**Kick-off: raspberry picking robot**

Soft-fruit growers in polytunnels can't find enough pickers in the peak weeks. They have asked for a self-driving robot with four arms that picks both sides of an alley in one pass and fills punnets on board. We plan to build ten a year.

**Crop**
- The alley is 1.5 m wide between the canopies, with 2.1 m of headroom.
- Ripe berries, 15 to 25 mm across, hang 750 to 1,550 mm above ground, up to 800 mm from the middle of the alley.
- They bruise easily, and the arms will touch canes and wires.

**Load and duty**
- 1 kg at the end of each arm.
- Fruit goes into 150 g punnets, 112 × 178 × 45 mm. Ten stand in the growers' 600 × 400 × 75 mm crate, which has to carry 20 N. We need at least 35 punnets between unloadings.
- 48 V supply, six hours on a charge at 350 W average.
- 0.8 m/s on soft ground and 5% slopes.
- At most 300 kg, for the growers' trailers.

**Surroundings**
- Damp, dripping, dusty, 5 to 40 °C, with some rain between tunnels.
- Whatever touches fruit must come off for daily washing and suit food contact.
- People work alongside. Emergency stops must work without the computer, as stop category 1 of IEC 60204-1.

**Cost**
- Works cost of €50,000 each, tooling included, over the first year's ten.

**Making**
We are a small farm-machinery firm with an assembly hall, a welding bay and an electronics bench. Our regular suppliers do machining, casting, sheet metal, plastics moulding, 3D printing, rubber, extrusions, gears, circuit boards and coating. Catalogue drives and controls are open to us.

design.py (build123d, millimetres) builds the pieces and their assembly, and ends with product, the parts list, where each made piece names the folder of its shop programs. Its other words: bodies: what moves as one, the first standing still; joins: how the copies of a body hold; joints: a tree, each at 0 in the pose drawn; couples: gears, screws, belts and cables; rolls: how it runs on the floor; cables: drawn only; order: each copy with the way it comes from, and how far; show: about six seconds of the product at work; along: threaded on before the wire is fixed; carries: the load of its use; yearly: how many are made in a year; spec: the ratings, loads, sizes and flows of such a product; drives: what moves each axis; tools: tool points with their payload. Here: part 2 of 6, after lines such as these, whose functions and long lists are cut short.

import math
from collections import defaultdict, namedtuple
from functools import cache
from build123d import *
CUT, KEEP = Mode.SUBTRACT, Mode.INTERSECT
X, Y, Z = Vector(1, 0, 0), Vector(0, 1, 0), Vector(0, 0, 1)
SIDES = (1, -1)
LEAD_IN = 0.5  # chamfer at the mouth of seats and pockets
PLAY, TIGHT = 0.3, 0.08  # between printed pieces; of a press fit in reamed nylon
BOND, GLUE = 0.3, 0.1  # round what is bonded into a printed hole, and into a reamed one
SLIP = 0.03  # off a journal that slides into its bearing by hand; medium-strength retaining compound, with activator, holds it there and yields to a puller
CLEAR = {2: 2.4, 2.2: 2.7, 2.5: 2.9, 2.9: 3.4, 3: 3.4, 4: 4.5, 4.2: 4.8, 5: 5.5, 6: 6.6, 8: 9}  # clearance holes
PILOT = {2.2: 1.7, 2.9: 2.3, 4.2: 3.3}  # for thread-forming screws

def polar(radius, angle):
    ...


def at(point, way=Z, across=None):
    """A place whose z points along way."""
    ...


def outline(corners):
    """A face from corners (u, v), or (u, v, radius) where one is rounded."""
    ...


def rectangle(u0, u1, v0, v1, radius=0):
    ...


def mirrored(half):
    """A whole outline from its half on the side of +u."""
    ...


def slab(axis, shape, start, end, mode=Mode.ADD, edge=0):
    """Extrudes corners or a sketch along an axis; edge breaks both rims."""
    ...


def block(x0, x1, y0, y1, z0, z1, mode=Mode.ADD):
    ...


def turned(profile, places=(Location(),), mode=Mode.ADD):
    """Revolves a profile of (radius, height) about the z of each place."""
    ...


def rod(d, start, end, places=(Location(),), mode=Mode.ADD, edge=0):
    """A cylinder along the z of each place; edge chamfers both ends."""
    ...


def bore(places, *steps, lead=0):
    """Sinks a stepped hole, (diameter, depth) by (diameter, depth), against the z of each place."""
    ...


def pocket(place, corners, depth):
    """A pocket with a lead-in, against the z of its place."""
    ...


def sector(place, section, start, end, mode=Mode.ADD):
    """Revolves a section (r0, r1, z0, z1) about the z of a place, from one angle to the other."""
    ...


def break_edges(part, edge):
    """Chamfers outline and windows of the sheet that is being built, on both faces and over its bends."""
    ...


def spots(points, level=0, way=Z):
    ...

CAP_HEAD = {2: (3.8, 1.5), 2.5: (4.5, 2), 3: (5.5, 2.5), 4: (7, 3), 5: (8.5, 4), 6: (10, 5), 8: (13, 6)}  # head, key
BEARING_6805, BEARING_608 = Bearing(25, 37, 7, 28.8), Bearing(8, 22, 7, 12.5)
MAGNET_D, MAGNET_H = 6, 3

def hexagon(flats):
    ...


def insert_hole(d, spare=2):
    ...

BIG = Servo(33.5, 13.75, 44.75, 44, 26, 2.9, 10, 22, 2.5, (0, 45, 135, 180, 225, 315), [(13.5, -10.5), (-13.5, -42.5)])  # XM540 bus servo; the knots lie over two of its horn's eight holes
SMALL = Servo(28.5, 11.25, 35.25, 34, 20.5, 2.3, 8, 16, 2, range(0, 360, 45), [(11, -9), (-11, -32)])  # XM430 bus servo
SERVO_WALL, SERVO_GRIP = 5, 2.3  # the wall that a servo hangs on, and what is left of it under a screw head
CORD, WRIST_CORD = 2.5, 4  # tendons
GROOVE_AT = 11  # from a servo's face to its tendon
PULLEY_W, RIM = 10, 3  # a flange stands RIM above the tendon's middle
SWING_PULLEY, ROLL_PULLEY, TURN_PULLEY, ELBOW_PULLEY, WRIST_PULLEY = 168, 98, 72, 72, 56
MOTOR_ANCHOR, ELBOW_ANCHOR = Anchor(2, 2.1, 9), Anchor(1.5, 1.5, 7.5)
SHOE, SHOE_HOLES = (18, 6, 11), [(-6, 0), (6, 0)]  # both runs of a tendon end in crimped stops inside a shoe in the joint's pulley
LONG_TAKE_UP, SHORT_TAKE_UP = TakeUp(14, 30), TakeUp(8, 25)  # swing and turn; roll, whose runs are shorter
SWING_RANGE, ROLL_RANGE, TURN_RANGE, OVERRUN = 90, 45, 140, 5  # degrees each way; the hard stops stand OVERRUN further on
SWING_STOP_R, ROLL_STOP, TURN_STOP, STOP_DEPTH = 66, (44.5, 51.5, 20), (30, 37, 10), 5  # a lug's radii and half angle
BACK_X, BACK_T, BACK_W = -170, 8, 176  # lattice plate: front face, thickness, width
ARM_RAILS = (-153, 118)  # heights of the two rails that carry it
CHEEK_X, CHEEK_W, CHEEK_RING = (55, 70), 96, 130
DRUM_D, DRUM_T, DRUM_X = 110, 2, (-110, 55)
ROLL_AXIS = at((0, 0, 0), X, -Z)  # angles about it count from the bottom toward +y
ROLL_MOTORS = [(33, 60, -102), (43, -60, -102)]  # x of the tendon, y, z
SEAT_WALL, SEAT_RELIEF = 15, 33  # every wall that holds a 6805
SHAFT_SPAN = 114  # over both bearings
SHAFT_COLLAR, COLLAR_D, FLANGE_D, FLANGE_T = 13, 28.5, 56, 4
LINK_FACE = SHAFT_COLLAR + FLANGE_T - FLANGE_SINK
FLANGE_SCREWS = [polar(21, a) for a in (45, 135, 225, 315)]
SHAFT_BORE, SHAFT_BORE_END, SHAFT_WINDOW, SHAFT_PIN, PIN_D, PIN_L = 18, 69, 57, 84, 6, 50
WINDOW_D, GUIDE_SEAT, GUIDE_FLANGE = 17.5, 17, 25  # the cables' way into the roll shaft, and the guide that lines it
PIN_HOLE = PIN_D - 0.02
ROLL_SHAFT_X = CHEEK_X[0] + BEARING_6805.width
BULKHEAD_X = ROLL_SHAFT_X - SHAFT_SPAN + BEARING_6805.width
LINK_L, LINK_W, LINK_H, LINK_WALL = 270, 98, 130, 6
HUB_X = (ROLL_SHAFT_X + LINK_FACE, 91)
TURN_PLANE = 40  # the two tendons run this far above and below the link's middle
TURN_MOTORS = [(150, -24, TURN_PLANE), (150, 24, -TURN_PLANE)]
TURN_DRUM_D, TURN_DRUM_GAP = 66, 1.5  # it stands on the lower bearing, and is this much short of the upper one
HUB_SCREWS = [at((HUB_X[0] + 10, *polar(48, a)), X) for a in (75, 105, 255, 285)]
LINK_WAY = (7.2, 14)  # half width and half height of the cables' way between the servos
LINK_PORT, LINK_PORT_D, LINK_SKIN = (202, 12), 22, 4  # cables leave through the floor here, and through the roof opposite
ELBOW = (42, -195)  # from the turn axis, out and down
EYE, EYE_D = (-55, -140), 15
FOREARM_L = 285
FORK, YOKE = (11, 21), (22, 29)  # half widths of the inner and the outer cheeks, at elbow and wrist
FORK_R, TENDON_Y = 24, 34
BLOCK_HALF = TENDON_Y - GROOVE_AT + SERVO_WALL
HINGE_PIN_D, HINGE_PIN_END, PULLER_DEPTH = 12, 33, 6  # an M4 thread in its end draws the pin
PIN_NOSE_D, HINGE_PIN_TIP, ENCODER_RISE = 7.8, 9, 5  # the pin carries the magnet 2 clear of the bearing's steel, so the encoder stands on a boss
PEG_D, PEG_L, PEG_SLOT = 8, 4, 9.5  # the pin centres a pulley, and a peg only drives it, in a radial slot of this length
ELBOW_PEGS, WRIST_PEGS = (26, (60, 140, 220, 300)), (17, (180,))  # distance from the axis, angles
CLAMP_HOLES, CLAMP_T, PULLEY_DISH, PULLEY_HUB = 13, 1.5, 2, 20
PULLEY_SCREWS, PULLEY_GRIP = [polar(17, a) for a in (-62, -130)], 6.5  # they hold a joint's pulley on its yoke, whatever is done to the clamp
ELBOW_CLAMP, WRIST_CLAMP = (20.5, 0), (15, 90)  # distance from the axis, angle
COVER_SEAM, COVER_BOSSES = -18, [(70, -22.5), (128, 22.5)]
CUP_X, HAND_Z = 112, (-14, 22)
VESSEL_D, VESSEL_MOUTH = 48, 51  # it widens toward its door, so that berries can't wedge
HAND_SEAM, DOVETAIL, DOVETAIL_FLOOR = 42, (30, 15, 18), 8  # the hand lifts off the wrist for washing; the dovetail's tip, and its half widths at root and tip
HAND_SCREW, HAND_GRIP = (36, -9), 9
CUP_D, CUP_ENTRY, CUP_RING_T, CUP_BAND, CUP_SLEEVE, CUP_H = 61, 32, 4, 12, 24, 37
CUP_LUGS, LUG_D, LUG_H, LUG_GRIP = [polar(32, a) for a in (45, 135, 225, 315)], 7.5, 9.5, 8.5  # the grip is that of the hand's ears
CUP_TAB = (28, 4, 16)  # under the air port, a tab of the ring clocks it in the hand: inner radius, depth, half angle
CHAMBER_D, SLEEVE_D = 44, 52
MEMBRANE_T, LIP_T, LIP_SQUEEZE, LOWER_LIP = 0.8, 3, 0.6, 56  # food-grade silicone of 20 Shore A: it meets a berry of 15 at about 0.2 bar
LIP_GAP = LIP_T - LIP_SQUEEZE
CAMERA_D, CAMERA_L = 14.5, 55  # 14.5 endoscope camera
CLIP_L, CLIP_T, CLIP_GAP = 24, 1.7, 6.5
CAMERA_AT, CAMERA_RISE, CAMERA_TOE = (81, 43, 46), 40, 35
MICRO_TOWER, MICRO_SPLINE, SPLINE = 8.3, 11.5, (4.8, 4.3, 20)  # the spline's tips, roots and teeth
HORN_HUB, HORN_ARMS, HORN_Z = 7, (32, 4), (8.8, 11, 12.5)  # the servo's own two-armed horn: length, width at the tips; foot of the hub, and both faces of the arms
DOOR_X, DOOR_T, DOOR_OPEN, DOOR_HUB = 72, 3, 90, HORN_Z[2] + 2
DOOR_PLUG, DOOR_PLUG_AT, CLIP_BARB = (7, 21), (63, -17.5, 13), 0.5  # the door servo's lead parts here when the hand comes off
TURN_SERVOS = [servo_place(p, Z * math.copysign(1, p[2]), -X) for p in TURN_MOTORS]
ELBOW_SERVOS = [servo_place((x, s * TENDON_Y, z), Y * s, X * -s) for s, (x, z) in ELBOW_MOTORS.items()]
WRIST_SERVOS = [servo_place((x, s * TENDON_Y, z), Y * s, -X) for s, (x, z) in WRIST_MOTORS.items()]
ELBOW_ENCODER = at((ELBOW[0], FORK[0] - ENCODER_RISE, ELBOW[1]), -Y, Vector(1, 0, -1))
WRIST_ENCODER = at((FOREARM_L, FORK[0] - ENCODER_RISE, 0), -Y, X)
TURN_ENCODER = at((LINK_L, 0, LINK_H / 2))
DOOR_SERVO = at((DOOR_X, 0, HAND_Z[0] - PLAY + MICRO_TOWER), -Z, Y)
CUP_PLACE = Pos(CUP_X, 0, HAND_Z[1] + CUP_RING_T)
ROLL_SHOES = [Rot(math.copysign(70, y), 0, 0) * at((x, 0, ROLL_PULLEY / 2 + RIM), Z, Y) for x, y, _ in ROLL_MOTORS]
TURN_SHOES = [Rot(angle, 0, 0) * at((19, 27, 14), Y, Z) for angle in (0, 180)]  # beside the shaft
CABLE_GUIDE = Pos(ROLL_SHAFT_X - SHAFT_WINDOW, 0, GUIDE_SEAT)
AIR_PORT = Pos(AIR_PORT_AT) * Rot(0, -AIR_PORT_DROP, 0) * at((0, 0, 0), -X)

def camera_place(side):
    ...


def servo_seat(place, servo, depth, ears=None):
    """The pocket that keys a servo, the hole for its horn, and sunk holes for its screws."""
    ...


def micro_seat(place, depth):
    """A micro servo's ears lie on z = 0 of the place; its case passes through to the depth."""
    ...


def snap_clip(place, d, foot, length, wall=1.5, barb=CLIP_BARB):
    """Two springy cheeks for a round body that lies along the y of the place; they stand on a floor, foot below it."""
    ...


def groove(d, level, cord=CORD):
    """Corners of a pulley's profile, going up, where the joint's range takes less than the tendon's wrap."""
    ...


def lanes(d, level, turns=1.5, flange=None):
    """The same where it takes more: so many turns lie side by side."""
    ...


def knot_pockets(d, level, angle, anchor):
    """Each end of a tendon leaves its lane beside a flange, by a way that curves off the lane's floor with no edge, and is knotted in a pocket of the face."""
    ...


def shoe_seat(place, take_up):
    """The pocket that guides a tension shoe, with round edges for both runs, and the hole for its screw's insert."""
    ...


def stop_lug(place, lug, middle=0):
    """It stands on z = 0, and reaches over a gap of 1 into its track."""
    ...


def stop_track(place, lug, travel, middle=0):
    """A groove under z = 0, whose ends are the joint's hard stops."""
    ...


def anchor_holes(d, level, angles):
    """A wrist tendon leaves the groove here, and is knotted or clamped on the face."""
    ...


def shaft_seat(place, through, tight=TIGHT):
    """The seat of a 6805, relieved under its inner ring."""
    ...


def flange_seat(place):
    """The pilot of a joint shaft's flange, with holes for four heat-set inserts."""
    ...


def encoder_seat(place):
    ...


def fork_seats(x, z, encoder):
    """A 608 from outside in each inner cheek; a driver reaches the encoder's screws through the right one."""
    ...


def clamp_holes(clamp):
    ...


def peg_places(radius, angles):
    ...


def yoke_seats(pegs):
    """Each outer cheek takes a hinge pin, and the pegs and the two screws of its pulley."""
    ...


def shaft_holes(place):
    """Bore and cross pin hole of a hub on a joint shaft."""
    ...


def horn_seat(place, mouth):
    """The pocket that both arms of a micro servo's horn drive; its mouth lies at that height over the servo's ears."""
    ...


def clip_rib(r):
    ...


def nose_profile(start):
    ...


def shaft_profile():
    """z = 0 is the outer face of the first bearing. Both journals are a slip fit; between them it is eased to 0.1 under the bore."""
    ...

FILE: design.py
def make_joint_shaft():
    """The hollow shaft of the roll and the turn axis."""
    profile = shaft_profile()
    point = SHAFT_BORE / 2 / math.tan(math.radians(70))
    with BuildPart() as part:
        turned([(0, SHAFT_BORE_END + point), (SHAFT_BORE / 2, SHAFT_BORE_END), (SHAFT_BORE / 2, profile[0][1]), *profile, *nose_profile(SHAFT_SPAN)])
        rod(WINDOW_D, 0, 20, [at((0, 0, SHAFT_WINDOW), -Y)], CUT)
        rod(PIN_HOLE, -20, 20, [at((0, 0, SHAFT_PIN), X)], CUT)
        bore(spots(FLANGE_SCREWS, -SHAFT_COLLAR), (CLEAR[4], FLANGE_T))
    return part.part


ROLL_SHAFT = at((ROLL_SHAFT_X, 0, 0), -X, Y)
TURN_SHAFT = Pos(0, 0, -SHAFT_SPAN / 2)


def make_roll_pulley():
    back, front, lip = BULKHEAD_X, CHEEK_X[0], ROLL_PULLEY / 2 + RIM
    first, last = ROLL_MOTORS[0][0] - PULLEY_W / 2, ROLL_MOTORS[1][0] + PULLEY_W / 2
    pin, hub = ROLL_SHAFT_X - SHAFT_PIN, 20
    with BuildPart() as part:
        turned([(0, back), (COLLAR_D / 2, back), (COLLAR_D / 2, back + 1), (PIN_L / 2, pin - 10), (PIN_L / 2, pin + 8), (hub, pin + 11), (hub, first + 8), (lip - 10, first + 8), (lip - 10, first), (lip, first),
                *[c for x, *_ in ROLL_MOTORS for c in groove(ROLL_PULLEY, x)], (lip, last), (hub, last), (COLLAR_D / 2, front - 1), (COLLAR_D / 2, front), (0, front)], [at((0, 0, 0), X)])
        with Locations(ROLL_SHOES[0] * Pos(0, 0, -22)):
            Box(SHOE[0] + 10, PULLEY_W, 30)  # a boss for the rear shoe
        turned(rectangle(lip - 1, lip + 1, first, last), [ROLL_AXIS], CUT)  # 2 clear of the drum
        shaft_holes(ROLL_SHAFT)
        bore([CABLE_GUIDE * Pos(0, 0, 10)], (GUIDE_FLANGE + 2 * PLAY, 10), (WINDOW_D, 10 + GUIDE_SEAT))
        for place in ROLL_SHOES:
            shoe_seat(place, SHORT_TAKE_UP)
    return part.part


def make_cable_guide():
    """It turns with the roll shaft, and keeps the cables off both edges of its window. z = 0 lies on the pulley's hub."""
    r, low = (WINDOW_D - BOND) / 2, SHAFT_BORE / 2 - 1 - GUIDE_SEAT
    with BuildPart() as part:
        turned([(r - 1.1, low, 0.8), (r, low), (r, 0), (GUIDE_FLANGE / 2, 0), (GUIDE_FLANGE / 2, 4), (r - 1.1, 4, 4)])
    return part.part


# ================================================================ arm: link, elbow and forearm
def make_link():
    half, high, motor = LINK_W / 2, LINK_H / 2, TURN_PLANE - GROOVE_AT + SERVO_WALL
    room, post = high - SEAT_WALL, (LINK_L - 42, LINK_L - 12)
    servo_x, (way_y, way_z) = TURN_MOTORS[0][0], LINK_WAY
    with BuildPart() as part:
        with BuildSketch(mode=Mode.PRIVATE) as plate:
            add(outline(rectangle(LINK_L - 90, LINK_L, -half, half)))
            with Locations((LINK_L, 0)):
                Circle(half)
        for s in SIDES:
            slab("z", plate.sketch, s * room, s * high, edge=1.5)
        slab("y", [(HUB_X[1] - 2, -motor), (post[0], -motor), (post[0], 2 - high), (post[1], 2 - high), (post[1], high - 2), (post[0], high - 2), (post[0], motor), (HUB_X[1] - 2, motor)], -half, half)
        slab("z", [(HUB_X[1] - 2, half - 7), (HUB_X[1] + 12, half), (HUB_X[1] - 2, half)], -motor, motor, CUT)
        slab("z", [(HUB_X[1] - 2, 7 - half), (HUB_X[1] + 12, -half), (HUB_X[1] - 2, -half)], -motor, motor, CUT)
        turned([(0, HUB_X[0]), (DRUM_D / 2, HUB_X[0]), (DRUM_D / 2, HUB_X[0] + 8), (DRUM_D / 2 - 2, HUB_X[0] + 10), (40, HUB_X[0] + 10), (38, HUB_X[1]), (0, HUB_X[1])], [at((0, 0, 0), X)])
        block(post[0], post[1], LINK_WALL - half, half - LINK_WALL, -room, room, CUT)
        slab("x", rectangle(LINK_WALL - half, half - LINK_WALL, 4 - motor, motor - 4, 4), servo_x + BIG.nose + 5, post[0], CUT)
        slab("x", rectangle(-way_y, way_y, -way_z, way_z, 4), HUB_X[0], post[0], CUT)
        block(servo_x - BIG.tail - PLAY, servo_x + BIG.nose + PLAY, -way_y, way_y, -way_z, way_z, CUT)  # where it opens into both pockets, the wall between them ends square
        for s in SIDES:
            block(108, 172, -s * 12, -s * 36, -s * 16, s * (4 - motor), CUT)  # the way to the servo's sockets
            rod(LINK_PORT_D, 0, -s * high, [Pos(LINK_PORT[0], s * LINK_PORT[1], 0)], CUT)
            slab("y", [(u, s * v, 2) for u, v in ((HUB_X[1] + 3, -30), (HUB_X[1] + 3, 22), (128, 22), (128, 4), (146, 4), (146, -14), (128, -14), (128, -30))], -s * 38, -s * half, CUT)  # shows the servo's side
        for place in TURN_SERVOS:
            servo_seat(place, BIG, 2 * motor - SERVO_WALL)
        for s in SIDES:
            slab("z", rectangle(LINK_L - 84, post[0], 8 - half, half - 8, 6), s * room, s * (high - LINK_SKIN), CUT)
        flange_seat(at((HUB_X[0], 0, 0), -X, Y))
        shaft_seat(at((LINK_L, 0, -room)), 30, -BOND)  # no tool reaches these two, so their bearings are bonded in line
        shaft_seat(at((LINK_L, 0, room), -Z), 20, -BOND)
        encoder_seat(TURN_ENCODER)
        stop_track(at((LINK_L, 0, -high), -Z), TURN_STOP, TURN_RANGE)
        for middle in (0, 180):
            stop_lug(at((HUB_X[0], 0, 0), -X, Z), ROLL_STOP, middle)
        bore(HUB_SCREWS, (PILOT[2.9], 11 + STOP_DEPTH))  # two screws dowel each lug
    return part.part


def make_turn_drum():
    end, lip, body = LINK_H / 2 - SEAT_WALL, TURN_PULLEY / 2 + RIM, TURN_DRUM_D / 2
    side = [(body, TURN_PLANE - PULLEY_W / 2), (lip, TURN_PLANE - PULLEY_W / 2), *lanes(TURN_PULLEY, TURN_PLANE), (lip, TURN_PLANE + PULLEY_W / 2), (COLLAR_D / 2 + 2, TURN_PLANE + PULLEY_W / 2)]
    with BuildPart() as part:
        turned([(0, -end), (COLLAR_D / 2, -end), *[(r, -z) for r, z in side[::-1]], *side, (COLLAR_D / 2, end - TURN_DRUM_GAP), (0, end - TURN_DRUM_GAP)])
        sector(Location(), (10, body - 3, -32, 20), 72, 288, CUT)
        shaft_holes(TURN_SHAFT)
        slab("y", rectangle(-10, 10, -23, 23, 8), -lip, lip, CUT)
        for place in TURN_SHOES:
            shoe_seat(place, LONG_TAKE_UP)
            with Locations(place * Pos(TURN_PLANE - abs(place.position.Z) - 7, 0, 4)):
                Box(20, SHOE[1] + 2 * PLAY, 16, mode=CUT)  # both runs come to the shoe by this open channel, under their lane
    return part.part


def fork_cheek(x, z, root):
    """The side of an inner fork: a round end about the axis, joined to the corners at its root."""
    with BuildSketch(mode=Mode.PRIVATE) as sketch:
        with Locations((x, z)):
            Circle(FORK_R)
        tangents = []
        for (u, v), s in zip((root[-1], root[0]), SIDES):
            du, dv = polar(FORK_R, math.degrees(math.atan2(v - z, u - x) + s * math.acos(FORK_R / math.hypot(u - x, v - z))))
            tangents.append((x + du, z + dv))
        add(outline([*root, tangents[0], (x, z), tangents[1]]))
    return sketch.sketch


def make_elbow_block():
    top = -SHAFT_SPAN / 2 - LINK_FACE
    with BuildPart() as part:
        slab("y", [(-24, -77), (46, -77), (46, -126, 4), (21, -150, 4), (21, -164, 3), (-46, -164, 6), (-46, -122, 6), (-24, -122, 3)], -BLOCK_HALF, BLOCK_HALF, edge=1)
        rod(76, -77.5, top, edge=1)
        slab("y", fork_cheek(*ELBOW, [(43, -127), (-28, -160)]), -FORK[1], FORK[1])
        slab("y", [(-50, -164), (21, -164), (21, -150), (46, -126), (80, -126), (80, -230), (-50, -230)], -FORK[0], FORK[0], CUT)
        for place in ELBOW_SERVOS:
            servo_seat(place, BIG, 2 * BLOCK_HALF - SERVO_WALL)
        flange_seat(Pos(0, 0, top))
        stop_lug(Pos(0, 0, top), TURN_STOP)
        rod(EYE_D + 6, EYE[1] - 5, EYE[1] + 5, [Pos(EYE[0], 0, 0)], edge=1)  # an eye that holds the cables
        block(EYE[0], -45, -5, 5, EYE[1] - 5, EYE[1] + 5)
        rod(EYE_D, EYE[1] - 5, EYE[1] + 5, [Pos(EYE[0], 0, 0)], CUT)
        fork_seats(*ELBOW, ELBOW_ENCODER)
    return part.part


def hinge_pin_profile():
    """z is the distance from the arm's middle. Its journal is a slip fit; its shank is knurled where it lies in the yoke."""
    seat, nose, r, shank = FORK[1] - BEARING_608.width, PIN_NOSE_D / 2, (BEARING_608.bore - SLIP) / 2, HINGE_PIN_D / 2 + 0.03
    return [(nose - 0.3, HINGE_PIN_TIP), (nose, HINGE_PIN_TIP + 0.3), (nose, seat - 0.5), (r, seat), (r, FORK[1]), (shank - LEAD_IN, FORK[1]), (shank, FORK[1] + LEAD_IN), (shank, HINGE_PIN_END - LEAD_IN), (shank - LEAD_IN, HINGE_PIN_END)]


def make_hinge_pin():
    profile, r = hinge_pin_profile(), MAGNET_D / 2 + 0.05
    tip = profile[0][1]
    with BuildPart() as part:
        turned([(0, tip + MAGNET_H), (r, tip + MAGNET_H), (r, tip), *profile, (0, HINGE_PIN_END)])
        bore([Pos(0, 0, HINGE_PIN_END)], (4, PULLER_DEPTH), (3.3, PULLER_DEPTH + 2.5))
    return part.part


def joint_pulley(winding, clamp, cord, pegs):
    lip, dish = winding[0][0], PULLEY_W - PULLEY_DISH
    turned([(0, 0), (lip, 0), *winding, (lip, PULLEY_W - 0.6), (lip - 0.6, PULLEY_W), (lip - 6.5, PULLEY_W), (lip - 8, dish), (0, dish)])
    rod(PEG_D, -PEG_L, 1, peg_places(*pegs), edge=LEAD_IN)
    bore([at((0, 0, 0), -Z)], (HINGE_PIN_D + PLAY, HINGE_PIN_END - YOKE[1] + 0.2), lead=LEAD_IN)
    rod(PULLEY_HUB, dish - 1, dish + 1, edge=LEAD_IN)
    slab("z", hexagon(10), dish - 0.5, PULLEY_W, CUT)
    bore(spots(PULLEY_SCREWS, dish), (6, dish - PULLEY_GRIP), (CLEAR[2.9], dish))
    bore(spots(clamp_holes(clamp), dish), insert_hole(3))
    with Locations(Pos(clamp[0], 0, dish) * Rot(0, 0, clamp[1])):
        Box(1.5 * cord, 14, 1.3 * cord, mode=CUT)  # both tails are pulled tight through here, and squeezed by the clamp


def make_elbow_pulley():
    with BuildPart() as part:
        joint_pulley(lanes(ELBOW_PULLEY, PULLEY_W / 2, ELBOW_ANCHOR.turns), ELBOW_CLAMP, CORD, ELBOW_PEGS)
        knot_pockets(ELBOW_PULLEY, PULLEY_W / 2, 35, ELBOW_ANCHOR)  # the knots take the pull; the clamp keeps their tails
    return part.part


def make_wrist_pulley():
    with BuildPart() as part:
        joint_pulley(groove(WRIST_PULLEY, PULLEY_W / 2, WRIST_CORD), WRIST_CLAMP, WRIST_CORD, WRIST_PEGS)
        anchor_holes(WRIST_PULLEY, PULLEY_W / 2, (-16, 16))
    return part.part


CLAMP_OUTLINE = rectangle(-CLAMP_HOLES / 2 - 3.5, CLAMP_HOLES / 2 + 3.5, -4, 4, 3.4)


def make_tendon_clamp():
    with BuildPart() as part:
        slab("z", CLAMP_OUTLINE, 0, CLAMP_T)
        bore(spots(clamp_holes((0, 0)), CLAMP_T), (CLEAR[3], CLAMP_T))
    return part.part


def make_forearm():
    top, half = 32, YOKE[1]
    with BuildPart() as part:
        with BuildSketch(mode=Mode.PRIVATE) as side:
            Circle(34)
            add(outline([(0, top), (152, top), (152, COVER_SEAM), (42, COVER_SEAM), (14, -31), (0, -31)]))
        slab("y", side.sketch, -half, half, edge=1.5)
        slab("y", [(144, 30), (150, 47, 5), (203, 47, 8), (228, 30, 8), (228, -30, 8), (218, -39, 5), (161, -39, 5), (151, -16)], -BLOCK_HALF, BLOCK_HALF, edge=1.5)
        slab("y", fork_cheek(FOREARM_L, 0, [(224, 31), (224, -32)]), -FORK[1], FORK[1])
        block(228, FOREARM_L + FORK_R, -FORK[0], FORK[0], -40, 40, CUT)
        slab("y", [(-40, -40), (36, -40), (36, 0), (62, top), (62, 40), (-40, 40)], -YOKE[0], YOKE[0], CUT)
        slab("y", [(41, COVER_SEAM), (146, COVER_SEAM), (146, top - 3), (66, top - 3), (41, -2)], 3 - half, half - 3, CUT)  # hollow, open below
        slab("x", rectangle(-20, 20, -2.5, 10.5, 4), 140, 230, CUT)  # the cables' way between the servos
        rod(10, COVER_SEAM, top - 2, spots(COVER_BOSSES))
        bore([at((x, y, COVER_SEAM), -Z) for x, y in COVER_BOSSES], (PILOT[2.9], 10))
        for place in WRIST_SERVOS:
            servo_seat(place, SMALL, 2 * BLOCK_HALF - SERVO_WALL)
        yoke_seats(ELBOW_PEGS)
        fork_seats(FOREARM_L, 0, WRIST_ENCODER)
    return part.part

def make_forearm_cover():
    half, low = YOKE[1], -50
    with BuildPart() as part:
        slab("y", [(43, COVER_SEAM), (151, COVER_SEAM), (151, -36), (141, low, 4), (20, low, 4), (17, -31)], -half, half, edge=1)
        slab("y", [(10, COVER_SEAM), (148, COVER_SEAM), (148, -35), (139, low + 2.5), (10, low + 2.5)], 2.5 - half, half - 2.5, CUT)
        block(126, 152, -12, 12, low, -30, CUT)  # for the cables
        rod(10, low + 1, COVER_SEAM, spots(COVER_BOSSES))
        bore([at((x, y, low), -Z) for x, y in COVER_BOSSES], (6.5, COVER_SEAM - low - 4), (CLEAR[2.9], COVER_SEAM - low))
    return part.part


# ================================================================ arm: hand and cup
def hand_blank():
    """What the wrist's yoke and the hand share: one outline, parted at a seam."""
    low, top = HAND_Z
    with BuildSketch(mode=Mode.PRIVATE) as side:
        Circle(26)
        add(outline([(0, -26), (44, low), (CUP_X - 14, low), (CUP_X - 14, top), (44, top), (0, 26)]))
    slab("y", side.sketch, -YOKE[1], YOKE[1], edge=1.2)


def dovetail(play=0):
    tip, narrow, wide = DOVETAIL
    return [(HAND_SEAM, -narrow - play), (HAND_SEAM, narrow + play), (tip, wide + play), (tip, -wide - play)]


def air_tube_hole():
    rod(7, 30, 70, [CUP_PLACE * AIR_PORT], CUT)


def make_wrist_yoke():
    with BuildPart() as part:
        hand_blank()
        block(HAND_SEAM, CUP_X, -30, 30, -30, 30, CUT)
        block(-30, DOVETAIL[0], -YOKE[0], YOKE[0], -30, 30, CUT)
        slab("z", dovetail(PLAY), DOVETAIL_FLOOR, 30, CUT)
        bore([Pos(*HAND_SCREW, DOVETAIL_FLOOR)], insert_hole(4))
        air_tube_hole()
        yoke_seats(WRIST_PEGS)
    return part.part


def make_hand():
    low, top = HAND_Z
    half, r = YOKE[1], (CAMERA_D - TIGHT) / 2
    with BuildPart() as part:
        hand_blank()
        block(-30, HAND_SEAM, -30, 30, -30, 30, CUT)
        slab("z", [*dovetail()[1:], dovetail()[0], (HAND_SEAM + 2, -DOVETAIL[1]), (HAND_SEAM + 2, DOVETAIL[1])], DOVETAIL_FLOOR, top, edge=LEAD_IN)
        bore([Pos(*HAND_SCREW, top)], (7.6, top - DOVETAIL_FLOOR - HAND_GRIP), (CLEAR[4], top - DOVETAIL_FLOOR))
        turned([(0, low), (VESSEL_MOUTH / 2 + 2, low), (half + 1, 4), (CUP_D / 2 + 1, top - LUG_GRIP), (CUP_D / 2 + 1, top), (0, top)], [Pos(CUP_X, 0, 0)])
        rod(LUG_D, top - LUG_GRIP, top, [Pos(CUP_X, 0, 0) * p for p in spots(CUP_LUGS)])
        for s in SIDES:
            clip = camera_place(s)
            with BuildSketch(Plane((CAMERA_AT[0], s * (half - 2), 2), z_dir=Z)):
                RectangleRounded(30, 4, 1.5)
            with BuildSketch(Plane((CAMERA_AT[0], s * (half + 3), top), z_dir=Z)):
                RectangleRounded(20, 12, 4)
            with BuildSketch(Plane(clip.position - Z * 3, z_dir=Z)):
                RectangleRounded(14, 9, 4)
            loft(ruled=True)
            rod(CAMERA_D + 2 * CLIP_T, -CLIP_L / 2, CLIP_L / 2, [clip], edge=0.6)
            rod(CAMERA_D + PLAY, -CAMERA_L, -CLIP_L / 2, [clip], CUT)
            turned([(0, -CLIP_L / 2), (r + LEAD_IN, -CLIP_L / 2), (r, LEAD_IN - CLIP_L / 2), *clip_rib(r), (r, CLIP_L), (0, CLIP_L)], [clip], CUT)
            with Locations(clip * Pos(CAMERA_D / 2, 0, 0)):
                Box(CAMERA_D, CLIP_GAP, CLIP_L, mode=CUT)
        slab("z", rectangle(46, CUP_X - 32, 5 - half, half - 5, 4), 8, top, CUT)
        slab("z", rectangle(DOOR_X - 7, DOOR_X + 7, -13, half - 5), DOOR_SERVO.position.Z, top, CUT)
        slab("z", rectangle(46, 61, 5 - half, half - 5, 4), -30, 4, CUT)
        block(46, 61, 8, 20, 0, 10, CUT)  # drains the servo's pocket
        air_tube_hole()
        micro_seat(DOOR_SERVO, MICRO_TOWER)
        (x, y, z), d = DOOR_PLUG_AT, DOOR_PLUG[0]
        snap_clip(at(DOOR_PLUG_AT, Z, Y), d, z - 7, 14, 1, 0.7)
        for s in SIDES:
            block(x - 7, x + 7, y + s * d / 4, y + s * d / 2, 8, z, CUT)  # frees the clip's cheeks down to the floor
        turned([(0, low), (VESSEL_MOUTH / 2, low), (VESSEL_D / 2, top), (0, top)], [Pos(CUP_X, 0, 0)], CUT)  # the berries' vessel
        sector(Pos(CUP_X, 0, top), (CUP_TAB[0] - PLAY, CUP_D / 2 + 4, -CUP_TAB[1] - PLAY, 0), 179 - CUP_TAB[2], 181 + CUP_TAB[2], CUT)
        bore([Pos(CUP_X, 0, 0) * p for p in spots(CUP_LUGS, low, -Z)], (6.5, top - low - LUG_GRIP), (CLEAR[3], top - low))
    return part.part


def make_door_plug():
    """Plug and socket, mated, along x."""
    r, half = DOOR_PLUG[0] / 2, DOOR_PLUG[1] / 2
    with BuildPart() as part:
        turned([(0, -half), (2, -half), (r, 2 - half), (r, 1), (r - 0.6, 1), (r - 0.6, 2), (r, 2), (r, half - 2), (2, half), (0, half)], [at((0, 0, 0), X)])
    return part.part


def make_cup_door():
    """In the servo's frame."""
    reach = CUP_X - DOOR_X
    with BuildPart() as part:
        with BuildSketch(mode=Mode.PRIVATE) as plate:
            with Locations((0, reach)):
                Circle(VESSEL_MOUTH / 2 + 1.5)
            add(outline([(-6, 0), (6, 0), (12, reach), (-12, reach)]))
        slab("z", plate.sketch, MICRO_TOWER + 0.2, MICRO_TOWER + DOOR_T)
        slab("z", rectangle(-8, 8, -4, reach + 8, 7.5), MICRO_TOWER + 0.2, DOOR_HUB)  # a rib
        slab("z", rectangle(-HORN_ARMS[0] / 2 - 2.5, HORN_ARMS[0] / 2 + 2.5, -6.5, 6.5, 4), MICRO_TOWER + 0.2, DOOR_HUB)
        horn_seat(Location(), MICRO_TOWER + 0.2)
        rod(CLEAR[2], HORN_Z[2], DOOR_HUB, mode=CUT)
    return part.part


def make_cup_ring():
    """The cup's pieces have z = 0 on top of this ring."""
    with BuildPart() as part:
        rod(CUP_D + 2, -CUP_RING_T, 0)
        rod(LUG_D, -CUP_RING_T, 0, spots(CUP_LUGS))
        bore(spots(CUP_LUGS), (CLEAR[3], CUP_RING_T))
        rod(VESSEL_D - 2 * PLAY, -CUP_RING_T - 2, -CUP_RING_T + 1, edge=LEAD_IN)  # pilot in the vessel
        sector(Location(), (CUP_TAB[0], CUP_D / 2 + 1, -CUP_RING_T - CUP_TAB[1], -CUP_RING_T), 180 - CUP_TAB[2], 180 + CUP_TAB[2])
        turned([(0, -CUP_RING_T - 2), (VESSEL_D / 2 - 4, -CUP_RING_T - 2), (CUP_ENTRY / 2 + 1, -1), (CUP_ENTRY / 2 + 1, 0), (0, 0)], mode=CUT)
    return part.part


def make_cup_sleeve():
    """A cage inside the cup: it presses both lips of the membrane, and lets the air through."""
    low, top, r = LIP_GAP, CUP_SLEEVE - LIP_GAP, SLEEVE_D / 2
    with BuildPart() as part:
        turned([(CHAMBER_D / 2, low), (r, low), (r, low + 3), (r - 1.5, low + 4.5), (r - 1.5, top - 4.5), (r, top - 3), (r, top), (CHAMBER_D / 2, top)])
        rod(5, CHAMBER_D / 2 - 1, r, [Rot(0, 0, angle) * at((0, 0, CUP_SLEEVE / 2), X) for angle in range(0, 360, 60)], CUT)
    return part.part


def make_cup():
    r, entry, rim = CUP_D / 2, CUP_ENTRY / 2, CUP_H - CUP_RING_T + 2
    with BuildPart() as part:
        turned([(0, 0), (r + 0.8, 0), (r + 0.8, CUP_BAND, 2), (r, CUP_BAND + 2), (r - 0.5, CUP_H - 11, 6), (entry + 5, CUP_H - 7.5, 4), (entry + 2.5, rim, 1), (entry, rim, 1), (entry, CUP_SLEEVE), (0, CUP_SLEEVE)])
        turned([(0, 0), (LUG_D / 2, 0), (LUG_D / 2, LUG_H, 3), (0, LUG_H)], spots(CUP_LUGS))
        rod(12, -10, 0, [AIR_PORT], edge=0.6)
        bore([at((0, 0, 0), -Z)], (LOWER_LIP + 2 * PLAY, LIP_GAP), (SLEEVE_D + 2 * PLAY, CUP_SLEEVE))
        bore([AIR_PORT], insert_hole(5, 0.5), (3.5, 12))
        bore(spots(CUP_LUGS, 0, -Z), insert_hole(3, 1))
    return part.part


def make_membrane():
    """As moulded. The cup's four screws squeeze its upper lip under the cup's shoulder, and its lower one between cup and ring."""
    r, t, low, top = CUP_ENTRY / 2 + 1, MEMBRANE_T, -LIP_SQUEEZE, CUP_SLEEVE + LIP_SQUEEZE
    with BuildPart() as part:
        turned([(LOWER_LIP / 2, low), (LOWER_LIP / 2, low + LIP_T), (r + t, low + LIP_T, 1.5), (r + t, top - LIP_T, 1.5), (SLEEVE_D / 2, top - LIP_T), (SLEEVE_D / 2, top), (r, top, 2), (r, low, 2)])
    return part.part

# ================================================================ slotted profile
Section = namedtuple("Section", "size slot lip inside shoulder depth corner core thread tap washer")  # washer: it carries a screw's head over the slot's lips, to the solid corners
P40 = Section(40, 8.2, 4.3, 20, 8.3, 12.25, 2.5, 6.8, 8, 19, (8.4, 30, 4))  # 40 x 40, slot 8
P20 = Section(20, 6.2, 1.8, 11, 3.5, 6.1, 1, 4.2, 5, 12, (5.3, 15, 2))  # 20 x 20, slot 6
Bar = namedtuple("Bar", "section length tapped_ends holes sunk cored edge", defaults=((), (), 0, False, 0))  # holes: (axis, distance along it), counterbored by sunk; cored: drilled from end to end; edge breaks the untapped ends
SUNK_D, SUNK = 14, 12.5  # for the head of ISO 4762 M8, which then bears on the core
BOTH = (0, 1)


def section_corners(s):
    half, floor = s.size / 2, s.inside / 2 - (s.depth - s.shoulder)
    side = [(half - s.corner, half), (s.slot / 2, half), (s.slot / 2, half - s.lip), (s.inside / 2, half - s.lip), (s.inside / 2, half - s.shoulder), (floor, half - s.depth)]
    side += [(-u, v) for u, v in side[::-1]]
    return [c for turn in range(4) for c in quarter_turns(side, turn)]


def quarter_turns(points, count):
    for _ in range(count):
        points = [(-v, u) for u, v in points]
    return points


def section_voids(s):
    return [quarter_turns([(12, 12), (18, 12), (18, 16.5), (16.5, 18), (12, 18)], turn) for turn in range(4)] if s is P40 else []


def bar_ends(bar):
    return [at((0, 0, end * bar.length), Z if end else -Z) for end in bar.tapped_ends]


def beyond_ends(bar, where, distance):
    return [place * end * Pos(0, 0, distance) for place in where for end in bar_ends(bar)]


def bar_holes(bar):
    return [at(way * bar.section.size / 2 + Z * distance, way) for way, distance in bar.holes]


def profile(bar):
    """A sawn length along z, tapped in its core and drilled across for the screws of its neighbours."""
    s = bar.section
    with BuildPart() as part:
        with BuildSketch():
            add(outline(section_corners(s)))
            Circle(s.core / 2, mode=CUT)
            for void in section_voids(s):
                add(outline(void), mode=CUT)
        extrude(amount=bar.length)
        if bar.edge:
            chamfer([e for end, rims in enumerate(part.edges().filter_by(Plane.XY).group_by(Axis.Z)) if end not in bar.tapped_ends for e in rims], bar.edge)
        if bar.tapped_ends:
            bore(bar_ends(bar), (s.thread, s.tap))
        if bar.holes:
            bore(bar_holes(bar), (CLEAR[s.thread], s.size))
        if bar.sunk:
            bore(bar_holes(bar), (SUNK_D, bar.sunk))
        if bar.cored:
            rod(CLEAR[s.thread], 0, bar.length, mode=CUT)
    return part.part


def hammer_nut_span(s):
    return -s.lip + (2 if s is P40 else 1.2), -s.lip - (4 if s is P40 else 3)


def make_hammer_nut(s, d):
    """z = 0 is the profile's face, and the slot runs along x."""
    top, bottom = hammer_nut_span(s)
    wide = s.slot - 0.3
    with BuildPart() as part:
        block(-wide / 2, wide / 2, -s.inside / 2, s.inside / 2, -s.shoulder + 0.1, -s.lip)
        rod(s.inside - 1, -s.shoulder, 0, mode=KEEP)
        rod(wide - 0.2, bottom, top)
        rod(d, bottom, top, mode=CUT)
    return part.part


def make_slide_nut():
    with BuildPart() as part:
        slab("x", mirrored([(3.9, -1), (3.9, -P40.lip), (7, -P40.lip), (7, -9), (5, -11)]), -11, 11)
        rod(8, -11, 0, mode=CUT)
    return part.part


# ================================================================ station: sizes
# A station's frame: origin under its middle, -y toward the near end of the tower.
STATION_W, STATION_D, STATION_H = 760, 480, 310
STATION_X, STATION_Y = STATION_W / 2 - 10, STATION_D / 2 - 10  # middles of its posts
STATION_OFFSET, CRATE_OFFSET = 40, -30  # of the station in the tower, and of the crate in the station
BEARER_X = STATION_X - STATION_OFFSET
SILL_Z, TIE_Z, HEADER_Z, RUNNER_Y = 10, STATION_H - 30, STATION_H - 10, 192
CRATE, CRATE_BASE, CRATE_WALL = (600, 400, 75), (560, 360, 4), 2.5  # 600 x 400 Euro crate
CRATE_STOP_X = CRATE_BASE[0] / 2 + 12  # the crate's base drops between the runners and two stops, with 2 of play all round
GUIDE_TOP, GUIDE_MOUTH, GUIDE_FLARE, GUIDE_SCREW_X = 29, (325, 386), 18, 97  # side guides, from the crate's middle
RUNNER_BOLT_X = BEARER_X - STATION_OFFSET
STATION_POST = Bar(P20, STATION_H, holes=[(Y, SILL_Z), (Y, TIE_Z), (X, HEADER_Z)])
STATION_HEADER = Bar(P20, STATION_W - 40, BOTH)
STATION_TIE = Bar(P20, STATION_D - 40, BOTH)
STATION_SILL = Bar(P20, STATION_D - 40, BOTH, [*[(X, STATION_D / 2 - 20 + s * RUNNER_Y) for s in SIDES], (Y, STATION_D / 2 - 20)])
STATION_RUNNER = Bar(P20, STATION_W - 40, BOTH, [(Y, STATION_W / 2 - 20 + RUNNER_BOLT_X), *[(X, STATION_W / 2 - 20 + CRATE_OFFSET + s * CRATE_STOP_X) for s in SIDES]])
CRATE_STOP = Bar(P20, 2 * RUNNER_Y - 20, BOTH)
PANEL_T, PANEL_LOW, WINDOW_TOP, PANEL_LEG = 3, 102, 179, 32
WASHER_HOLE = P20.washer[1] + 0.6
FRONT_PANEL_SCREWS = [(s * x, z) for s in SIDES for x, z in ((120, HEADER_Z), (STATION_X, PANEL_LOW + 12))]
TOP_PANEL_SCREWS = [(s * 240, t * STATION_Y) for s in SIDES for t in SIDES]
SIDE_PANEL_SCREWS = [(s * y, z) for s in SIDES for y, z in ((STATION_Y, PANEL_LOW + 12), (STATION_Y, 207), (115, TIE_Z))]
ROD_D, ROD_X, ROD_Z, LEAD_Z, ROD_DEPTH = 8, 349, 195, 231, 12
HOLDER_X = STATION_X - 10
CROSSBAR, CROSSBAR_Z = Bar(P20, 640, BOTH), 154
BRACKET_X, BUSH_L, BUSH_D = (318, 327), 45, 15
IDLE_BUSH_L, IDLE_FLOAT = 24, 2.5  # the bush on the side without a motor floats across, this far each way
RAIL_L, RAIL_SCREWS, CARRIAGE_TOP, CARRIAGE_HOLES = 630, (-300, 0, 300), CROSSBAR_Z + 10 + 13, [(7.5, 10), (-7.5, -10)]  # MGN12 guide
# Of the holes in rail, carriage and steppers only those in use are drawn, and the lead screws are plain
Stepper = namedtuple("Stepper", "size length holes pilot screw lead square")
NEMA17, NEMA11 = Stepper(42, 34, 31, 22, 3, 8, 4.5), Stepper(28, 33, 23, 22, 2.5, 5, 3.2)
MOTOR_WALL, CROSS_SCREW, SCREW_DEPTH, SQUARE_L = 5, (18, 204), 7, 4
SLED_HALF, SLED_TOP, LIFT_Y, LIFT_ROD_X, LIFT_ROD_D = 28, 202, -22, 19, 6
LIFT_STROKE, YOKE_BEAM, LIFT_BUSH, LIFT_SCREW_L = 53, (110, 124), (12, 19), 110
LIFT_STUD, WASHER_M3 = (3, 9), (3.2, 7, 0.5)  # the lift screw ends in a thread, and its nut carries the yoke
BASKET, BASKET_AT, BASKET_WALL = (100, 70, 76), (-88, 84), 2  # size; y from the crossbar and height, at its lowest
TRAVEL_Y = (BUSH_L / 2 - STATION_D / 2 + 20, STATION_D / 2 - 20 - MOTOR_WALL / 2 - NEMA17.length)
TRAVEL_X = BRACKET_X[0] - SLED_HALF
PUNNET = (112, 178, 45)
ROD_L, LIFT_SINK = STATION_D - 40 + 2 * ROD_DEPTH, 20
BASKET_SHIFT, BASKET_PIVOT = 5, (3.5, 4)  # with its thumb screw out the basket slides off its servo's horn, to be washed; that screw's point
FILL_SENSOR, FILL_SENSOR_SCREWS = (28, 12, 6), [(s * 10.5, 0) for s in SIDES]  # it finds the crate, and how high each punnet is filled

CROSS_MOTOR = at((-15, *CROSS_SCREW), -X, Y)
TRAVEL_MOTOR = at((ROD_X, MOTOR_WALL / 2, LEAD_Z), -Y, X)
LIFT_MOTOR = at((0, LIFT_Y, SLED_TOP), -Z, X)
CONTROLLER = at((0, STATION_Y - 10, HEADER_Z), -Y, X)
SOCKET, SOCKET_L = at((0, 10, 11), Y), 48  # on top of the controller; the length of its plug
BASKET_SERVO = at((BASKET[0] / 2 + HORN_Z[2], *BASKET_AT), -X, Y)
BASKET_PIN = at((-BASKET[0] / 2 - 8 - BASKET_SHIFT, *BASKET_AT), -X)  # on the yoke's outside
FILL_PLACE = at((38, LIFT_Y, YOKE_BEAM[0]), -Z)


def make_station_post():
    return profile(STATION_POST)


def make_station_header():
    return profile(STATION_HEADER)


def make_station_tie():
    return profile(STATION_TIE)


def make_station_sill():
    return profile(STATION_SILL)


def make_station_runner():
    return profile(STATION_RUNNER)


def make_crate_stop():
    return profile(CRATE_STOP)


def make_left_crate_guide():
    """z = 0 lies on the runner's outside, and the mouth is toward +x."""
    t, screws = SHEET_T / 2, (-CRATE_STOP_X, -GUIDE_SCREW_X, GUIDE_SCREW_X, CRATE_STOP_X)
    with BuildPart() as part:
        slab("y", folded([(-CRATE_STOP_X - 10, t), (GUIDE_MOUTH[0], t), (GUIDE_MOUTH[1], t + GUIDE_FLARE)], SHEET_T), 1, GUIDE_TOP)
        for a, b in zip(screws, screws[1:]):
            slab("z", rectangle(a + 10, b - 10, -5, SILL_Z + 4, 3), 0, SHEET_T, CUT)
        for d, x in ((5, CRATE_STOP_X), (4, GUIDE_SCREW_X)):
            bore(spots([(s * x, SILL_Z) for s in SIDES], SHEET_T), (CLEAR[d], SHEET_T))
    return part.part


def make_right_crate_guide():
    left = make_left_crate_guide()
    with BuildPart() as part:
        mirror(left, Plane.YZ)
    return part.part


def make_crossbar():
    return profile(CROSSBAR)


def plate(corners, thick, holes=(), windows=(), edge=0):
    """A flat piece on z = 0; holes are (diameter, points)."""
    with BuildPart() as part:
        with BuildSketch():
            add(outline(corners))
            for d, points in holes:
                with Locations(*points):
                    Circle(d / 2, mode=CUT)
            for window in windows:
                add(outline(window), mode=CUT)
        extrude(amount=thick)
        if edge:
            break_edges(part, edge)
    return part.part


def make_front_panel():
    half = STATION_W / 2
    corners = mirrored([(half - PANEL_LEG, WINDOW_TOP, 8), (half - PANEL_LEG, PANEL_LOW, 3), (half, PANEL_LOW, 3), (half, STATION_H, 3)])
    return plate(corners, PANEL_T, [(5, FRONT_PANEL_SCREWS), (WASHER_HOLE, [(s * STATION_X, TIE_Z) for s in SIDES])])


def make_back_panel():
    return plate(rectangle(-STATION_W / 2, STATION_W / 2, 20, STATION_H, 3), PANEL_T, [(5, FRONT_PANEL_SCREWS), (WASHER_HOLE, [(s * STATION_X, TIE_Z) for s in SIDES])])


def make_side_panel():
    return plate(rectangle(-STATION_D / 2, STATION_D / 2, PANEL_LOW, STATION_H, 3), PANEL_T, [(5, SIDE_PANEL_SCREWS), (WASHER_HOLE, [(s * STATION_Y, HEADER_Z) for s in SIDES])])


def make_top_panel():
    return plate(rectangle(-STATION_W / 2, STATION_W / 2, -STATION_D / 2, STATION_D / 2, 3), PANEL_T, [(5, TOP_PANEL_SCREWS)], [rectangle(-125, 125, STATION_Y - 31, STATION_Y - 11, 9)])


def square_end(motor, play=0):
    half = motor.square / 2 + play
    return rectangle(-half, half, -half, half)


def make_lead_screw(motor, length, stud=None):
    """Its square end keeps it from turning with the motor's nut."""
    with BuildPart() as part:
        rod(motor.lead, 0, length, edge=motor.lead / 20)
        slab("z", square_end(motor), -SQUARE_L, 0)
        if stud:
            rod(stud[0], -SQUARE_L - stud[1], -SQUARE_L)
    return part.part


def screw_seat(place, motor, depth, play=-TIGHT):
    """A reamed hole whose floor takes the thrust, and under it the socket of the square end."""
    bore([place], (motor.lead + play, depth), lead=LEAD_IN)
    pocket(place * Pos(0, 0, -depth), square_end(motor, PLAY / 2), SQUARE_L + 0.5)


def make_rod_holder():
    """z = 0 lies on the post, and the rods leave toward +y."""
    reach, half = HOLDER_X - ROD_X, (LEAD_Z - ROD_Z) / 2
    with BuildPart() as part:
        slab("y", rectangle(-half - 10, half + 10, 0, reach + 9, 3), -10, 10, edge=0.8)
        slab("z", [(s * (half + 6), t * 2.9) for s, t in ((1, 1), (-1, 1), (-1, -1), (1, -1))], -1.5, 0)  # key in the post's slot
        block(-6, 6, -3, 3, -2, 0, CUT)
        for s in SIDES:  # either seat takes the rod or the lead screw
            screw_seat(at((s * half, 10, reach), Y), NEMA17, ROD_DEPTH)
        bore([Pos(0, 0, reach + 9)], (8.5, reach + 4), (CLEAR[4], reach + 9), lead=LEAD_IN)
    return part.part


def stepper_holes(motor):
    half = motor.holes / 2
    return [(half, half), (-half, half)] if motor is NEMA11 else [(half, half), (-half, -half)]


def stepper_seat(place, motor, thick, grip):
    """Pilot, way for the lead screw, and screw holes in a wall that lies on the motor's face."""
    bore([place * at((0, 0, 0), -Z)], (motor.pilot + PLAY, 2.3), (motor.lead + 2, thick), lead=LEAD_IN)
    steps = [(2 * motor.screw, thick - grip)] * (thick > grip)
    bore([place * p for p in spots(stepper_holes(motor), thick)], *steps, (CLEAR[motor.screw], thick))


def make_stepper(motor):
    half = motor.size / 2
    with BuildPart() as part:
        slab("z", [c for turn in range(4) for c in quarter_turns([(half, half - 2.5), (half - 2.5, half)], turn)], -motor.length, 0)
        rod(motor.pilot, 0, 2)
        rod(motor.lead + 0.2, -motor.length, 2, mode=CUT)
        bore(spots(stepper_holes(motor)), (motor.screw, 4.5))
    return part.part


def crossbar_end():
    """What both brackets share: a socket for the crossbar, a block for the bush, and the seats of the lead screw."""
    x0, x1 = BRACKET_X
    slab("x", [(u, v, 2) for u, v in mirrored([(13, CROSSBAR_Z - 13), (13, CARRIAGE_TOP + 3), (26, CARRIAGE_TOP + 12), (26, CROSS_SCREW[1] + 9)])], x0, x1)
    slab("y", rectangle(x1 - 2, HOLDER_X, ROD_Z - 11, ROD_Z + 11, 2), -BUSH_L / 2, BUSH_L / 2)
    pocket(at((x0, 0, CROSSBAR_Z), -X), rectangle(-10.2, 10.2, -10.2, 10.2), CROSSBAR.length / 2 - x0)
    bore([at((x1, 0, CROSSBAR_Z), X)], (CLEAR[5], x1 - x0))
    for s in SIDES:
        y, z = s * CROSS_SCREW[0], CROSS_SCREW[1]
        slab("x", rectangle(y - 6.5, y + 6.5, z - 8, z + 5.5, 2), x0, x1 + 5)
        screw_seat(at((x0, y, z), -X), NEMA17, SCREW_DEPTH)


def make_end_bracket():
    """At the driven end of the crossbar; its bush guides the gantry."""
    x0, top = BRACKET_X[0], LEAD_Z + NEMA17.size / 2
    with BuildPart() as part:
        crossbar_end()
        slab("y", [(x0, ROD_Z), (HOLDER_X - 1, ROD_Z), (STATION_X, ROD_Z + 14), (STATION_X, top, 3), (x0, top, 3)], -MOTOR_WALL / 2, MOTOR_WALL / 2)
        bore([at((ROD_X, BUSH_L / 2, ROD_Z), Y)], (BUSH_D + GLUE, BUSH_L), lead=LEAD_IN)
        stepper_seat(TRAVEL_MOTOR, NEMA17, MOTOR_WALL, MOTOR_WALL)
    return part.part


def make_idle_bracket():
    """A fork that only rests on its bush, so that the rods' spacing doesn't matter."""
    with BuildPart() as part:
        crossbar_end()
        for d, length in ((BUSH_D + PLAY, IDLE_BUSH_L + PLAY), (ROD_D + 2, BUSH_L + 2)):
            pocket(at((HOLDER_X, 0, ROD_Z), X), rectangle(-length / 2, length / 2, -d / 2, d / 2), HOLDER_X - ROD_X + d / 2 + IDLE_FLOAT)
    return part.part


def make_guide_rail():
    with BuildPart() as part:
        slab("x", mirrored([(6, 0), (6, 4.5), (5, 5.5), (6, 6.5), (6, 8)]), -RAIL_L / 2, RAIL_L / 2)
        bore(spots([(x, 0) for x in RAIL_SCREWS], 8), (6, 4.5), (3.5, 8))
    return part.part


def make_guide_carriage():
    with BuildPart() as part:
        slab("x", [(-13.5, 3), *mirrored([(6.03, 3), (6.03, 4.5), (5.05, 5.5), (6.03, 6.5), (6.03, 8.03)])[::-1], (13.5, 3), (13.5, 13), (-13.5, 13)], -17, 17)
        bore(spots(CARRIAGE_HOLES, 13), (3, 4))
    return part.part


def make_sled():
    """Rides on the crossbar, and carries the motors that move the basket across and up."""
    low, face = CARRIAGE_TOP, CROSS_MOTOR.position.X
    y, z = CROSS_SCREW
    with BuildPart() as part:
        slab("z", rectangle(-SLED_HALF, SLED_HALF, LIFT_Y - 16, 16, 3), low, low + 5)
        slab("z", rectangle(-SLED_HALF, SLED_HALF, LIFT_Y - 16, -5, 3), low, SLED_TOP)
        slab("x", rectangle(-6, y + 21, low, z + 21, 3), face - MOTOR_WALL, face)
        bore(spots(CARRIAGE_HOLES, SLED_TOP), (6.5, SLED_TOP - low - 2.5), (CLEAR[3], SLED_TOP - low))
        bushes = spots([(s * LIFT_ROD_X, LIFT_Y) for s in SIDES], low, -Z)
        bore(bushes, (LIFT_BUSH[0] + GLUE, LIFT_BUSH[1]), lead=LEAD_IN)
        bore([place * Pos(0, 0, -LIFT_BUSH[1]) for place in bushes], (LIFT_ROD_D + 0.6, SLED_TOP - low), lead=2.4)  # with room for the drill's point
        stepper_seat(CROSS_MOTOR, NEMA17, MOTOR_WALL, MOTOR_WALL)
        stepper_seat(LIFT_MOTOR, NEMA11, SLED_TOP - low, SLED_TOP - low - LIFT_SINK)
    return part.part


LIFT_ROD_END = YOKE_BEAM[0] + 2


def make_lift_rod():
    """Its head is the basket's lower stop."""
    r, top = LIFT_ROD_D / 2, SLED_TOP - LIFT_ROD_END
    with BuildPart() as part:
        turned([(0, 0), (r - LEAD_IN, 0), (r, LEAD_IN), (r, top), (4, top), (4, top + 3), (0, top + 3)])
    return part.part


def make_basket_yoke():
    low, top = YOKE_BEAM
    y, z = BASKET_AT
    inner, outer = BASKET_SERVO.position.X - MICRO_TOWER, BASKET_PIN.position.X
    with BuildPart() as part:
        slab("z", rectangle(outer + 1, inner + 5, LIFT_Y - 7, LIFT_Y + 8, 2), low, top)
        for x0, x1 in ((outer, outer + 6), (inner + 2, BASKET_SERVO.position.X)):
            slab("x", [(LIFT_Y + 8, top), (LIFT_Y - 12, top, 6), (y - 15, z + 12, 6), (y - 15, z - 12, 6), (y + 28, z - 12, 6), (LIFT_Y + 8, low)], x0, x1)
        bore(spots([(s * LIFT_ROD_X, LIFT_Y) for s in SIDES], top), (LIFT_ROD_D + GLUE, top - LIFT_ROD_END), lead=LEAD_IN)
        screw_seat(Pos(0, LIFT_Y, top), NEMA11, SCREW_DEPTH, GLUE)
        bore([at((0, LIFT_Y, low), -Z)], (CLEAR[LIFT_STUD[0]], top - low - SCREW_DEPTH - SQUARE_L))
        bore([BASKET_PIN], insert_hole(5))
        bore([FILL_PLACE * p for p in spots(FILL_SENSOR_SCREWS)], (PILOT[2.2], 7))
        block(inner, BASKET_SERVO.position.X, LIFT_Y - 2.5, LIFT_Y + 2.5, low - 15, low, CUT)  # for the sensor's lead
        micro_seat(BASKET_SERVO, 6.3)
    return part.part


def make_basket():
    """About its tipping axis, x."""
    w, d, h = (v / 2 for v in BASKET)
    t = BASKET_WALL
    with BuildPart() as part:
        slab("x", [(-d, h), (-d, -h, 8), (d, -h, 8), (d, h)], -w, w)
        slab("x", [(t - d, h), (t - d, t - h, 8 - t), (d - t, t - h, 8 - t), (d - t, h)], t - w, w - t, CUT)
        with BuildSketch(Plane.XZ):
            with Locations(*[(12 * (column - 3) + 6 * (row % 2), 9 * row - 6) for row in range(5) for column in range(7 - row % 2)]):
                RegularPolygon(4.2, 4)
        extrude(amount=d, both=True, mode=CUT)
        rod(14, w - 4, w + 2, [at((0, 0, 0), -X)], edge=LEAD_IN)
        slab("x", rectangle(-HORN_ARMS[0] / 2 - 3, HORN_ARMS[0] / 2 + 3, -7, 7, 6), w - 4, w + 2, edge=LEAD_IN)
        bore([at((-w - 2, 0, 0), -X)], (BASKET_PIVOT[0] + PLAY, BASKET_PIVOT[1]), lead=PLAY)
        horn_seat(Pos(0, -BASKET_AT[0], -BASKET_AT[1]) * BASKET_SERVO, HORN_Z[2] - 2)
        bore([at((w, 0, 0), X)], (CAP_HEAD[2][0] + 2 * PLAY, 2.4))  # for the head of the horn's screw
    return part.part


def make_basket_pin():
    """z = 0 lies under its head."""
    r, end = BASKET_PIVOT[0] / 2, PLAY - 6 - BASKET_SHIFT
    with BuildPart() as part:
        turned([(0, end - BASKET_PIVOT[1]), (r, end - BASKET_PIVOT[1], 0.5), (r, end), (2.5, end), (2.5, 0), (8, 0), (8, 4, 1), (0, 4)])
    return part.part


def make_fill_sensor():
    length, width, high = FILL_SENSOR
    with BuildPart() as part:
        slab("z", rectangle(-length / 2, length / 2, -width / 2, width / 2, 2), 0, 2)
        slab("z", rectangle(-7, 7, -width / 2, width / 2, 1), 2, high)
        bore([Pos(0, 0, high)], (6, 0.5))
        bore(spots(FILL_SENSOR_SCREWS, 2), (CLEAR[2.2], 2))
    return part.part


def make_station_controller():
    with BuildPart() as part:
        slab("z", rectangle(-45, 45, -24, 10, 2), 0, 22)
        slab("z", rectangle(-57, 57, -7, 7, 3), 0, 3)
        bore(spots([(s * 51, 0) for s in SIDES], 3), (CLEAR[4], 3))
        bore([SOCKET], (12, 10))
    return part.part


def make_station_plug():
    with BuildPart() as part:
        turned([(0, -8), (6, -8), (6, 0), (8, 0), (8, 12), (6.5, 12), (6.5, 15), (8, 15), (8, 34, 2), (5, 40), (4.5, SOCKET_L), (0, SOCKET_L)])
    return part.part


def make_crate():
    w, d, h = CRATE[0] / 2, CRATE[1] / 2, CRATE[2]
    t, rib = CRATE_WALL, 5
    with BuildPart() as part:
        slab("z", rectangle(rib - w, w - rib, rib - d, d - rib, 8), 0, h)
        for z in (0, h - 3):
            slab("z", rectangle(-w, w, -d, d, 10), z, z + 3)
        for x in (-240, -105, 105, 240):
            block(x - 1.5, x + 1.5, -d, d, 0, h)
        slab("z", rectangle(-CRATE_BASE[0] / 2, CRATE_BASE[0] / 2, -CRATE_BASE[1] / 2, CRATE_BASE[1] / 2, 8), -CRATE_BASE[2], 0)
        slab("z", rectangle(rib + t - w, w - rib - t, rib + t - d, d - rib - t, 6), 3, h, CUT)
        with BuildSketch(Plane.XZ):
            with Locations(*[(13 * k, 30) for k in range(-17, 18) if abs(k) != 8]):
                Rectangle(7, 38)
        extrude(amount=d, both=True, mode=CUT)
        with BuildSketch(Plane.XY.offset(-CRATE_BASE[2])):
            with GridLocations(PUNNET[0] + 4, PUNNET[1] + 10, 5, 2):
                Rectangle(70, 130)
        extrude(amount=10, mode=CUT)
        slab("x", rectangle(-45, 45, 38, 62, 10), -w, w, CUT)
    return part.part


def make_punnet():
    w, d, h = PUNNET
    with BuildPart() as part:
        for inset, low, mode in ((0, 0, Mode.ADD), (0.6, 0.6, CUT)):
            with BuildSketch(Plane.XY.offset(low)):
                Rectangle(w - 20 - 2 * inset, d - 20 - 2 * inset)
            with BuildSketch(Plane.XY.offset(h)):
                Rectangle(w - 2 * inset, d - 2 * inset)
            loft(ruled=True, mode=mode)
    return part.part


# ================================================================ tower and base: sizes
DECK_Z, SHEET_T = 440, 2
POST_X, POST_Y, POST_TOP = 380, 540, 1803
LEVELS = (DECK_Z + 40, DECK_Z + 680)  # where the stations stand
SHOULDER_Z = (1025, 1665)
SHOULDER_X = (-235, 205)  # at the front; the rear ones are turned half round
SHOULDER_Y = POST_Y + 60 + BACK_T - BACK_X
ARM_RAIL_Z = [z + rail for z in SHOULDER_Z for rail in ARM_RAILS]
CROSS_RAIL_Z, SIDE_RAIL_Z = (LEVELS[0] - 20, LEVELS[1] - 20, 1766), 1726
STATION_MIDDLE = POST_Y / 2
ROOF, ROOF_T, ROOF_BEARER_X, ROOF_BAR_Y = (900, 1400), 3, 340, 670
STOP_Z, STOP_POST_Z, STOP_POST_HOLES = 1220, 1150, (110, 330)
STOP_GLAND, STOP_OUTLET = at((-38, 0, 27), -X, -Y), (22, 0, 10)
BOX_Z, DUCT_Z, DUCT_L, DUCT_SCREWS = (937, 1632), (795, 1445), 240, (30, 210)
OVERVIEW_Z, OVERVIEW_EAR, OVERVIEW_FOOT = (1020, 1600), 53, 28
OVERVIEW_SEAT = Pos(0, -7, 33) * Rot(-45, 0, 0)  # on its bracket: it looks past the post to where the cup picks
STRAP_Y, STRAP = (110, 260), (16, 1.5)  # round the side rails

BASE_HALF, CHASSIS_Z, LEG_Y, LEG_LOW, TRAY_Z = 720, DECK_Z - SHEET_T - 20, 380, 70, 172
WING = [(323, DECK_Z - 1), (462.5, DECK_Z - 1), (547, 354.5)]  # middle of the sheet
WING_LOW, SKIRT_LOW, SIDE_SKIRT_LOW, SKIRT_HALF = 338, 145, 100, 229
TRACK, WHEEL_Y, TYRE_D, TYRE_W, RIM_D, TRAIL = 916, 620, 260, 88, 150, 60
HAT_T, HAT_LOW, HAT_BOLTS = 5, 322, [(x, s * 80) for x in (-123, POST_X - TRACK / 2, -13) for s in SIDES]
HAT_REACH = -138  # its flanges reach in under the chassis rail, to the cross rail and the bumper
FORK_BOLTS = [(s * 46, t * 30) for s in SIDES for t in SIDES]
WING_SCREW, HAT_HALF = (440, 370), 58
WING_SPACER, SPACER_TUBE = BASE_HALF - WHEEL_Y - HAT_HALF, (7, 10)
MOUNT_TAPS = [at((WING_SCREW[0] - TRACK / 2, s * HAT_HALF, WING_SCREW[1]), Y * s) for s in SIDES]

DRIVE_FORK, AXLE_STUB, DRIVE_DISC_X, DISC_RADIUS = (-128, 66), 26, -115, 70  # from the wheel's middle
AXLE_D, AXLE_FLATS, TORQUE_ARM = 12, 10, 50  # from the axle up to the arm's screw
CALLIPER_ANGLE = 210
CALLIPER_HOLES, CALLIPER_BOLTS = ([polar(78, angle + s * 13) for s in SIDES] for angle in (0, CALLIPER_ANGLE))
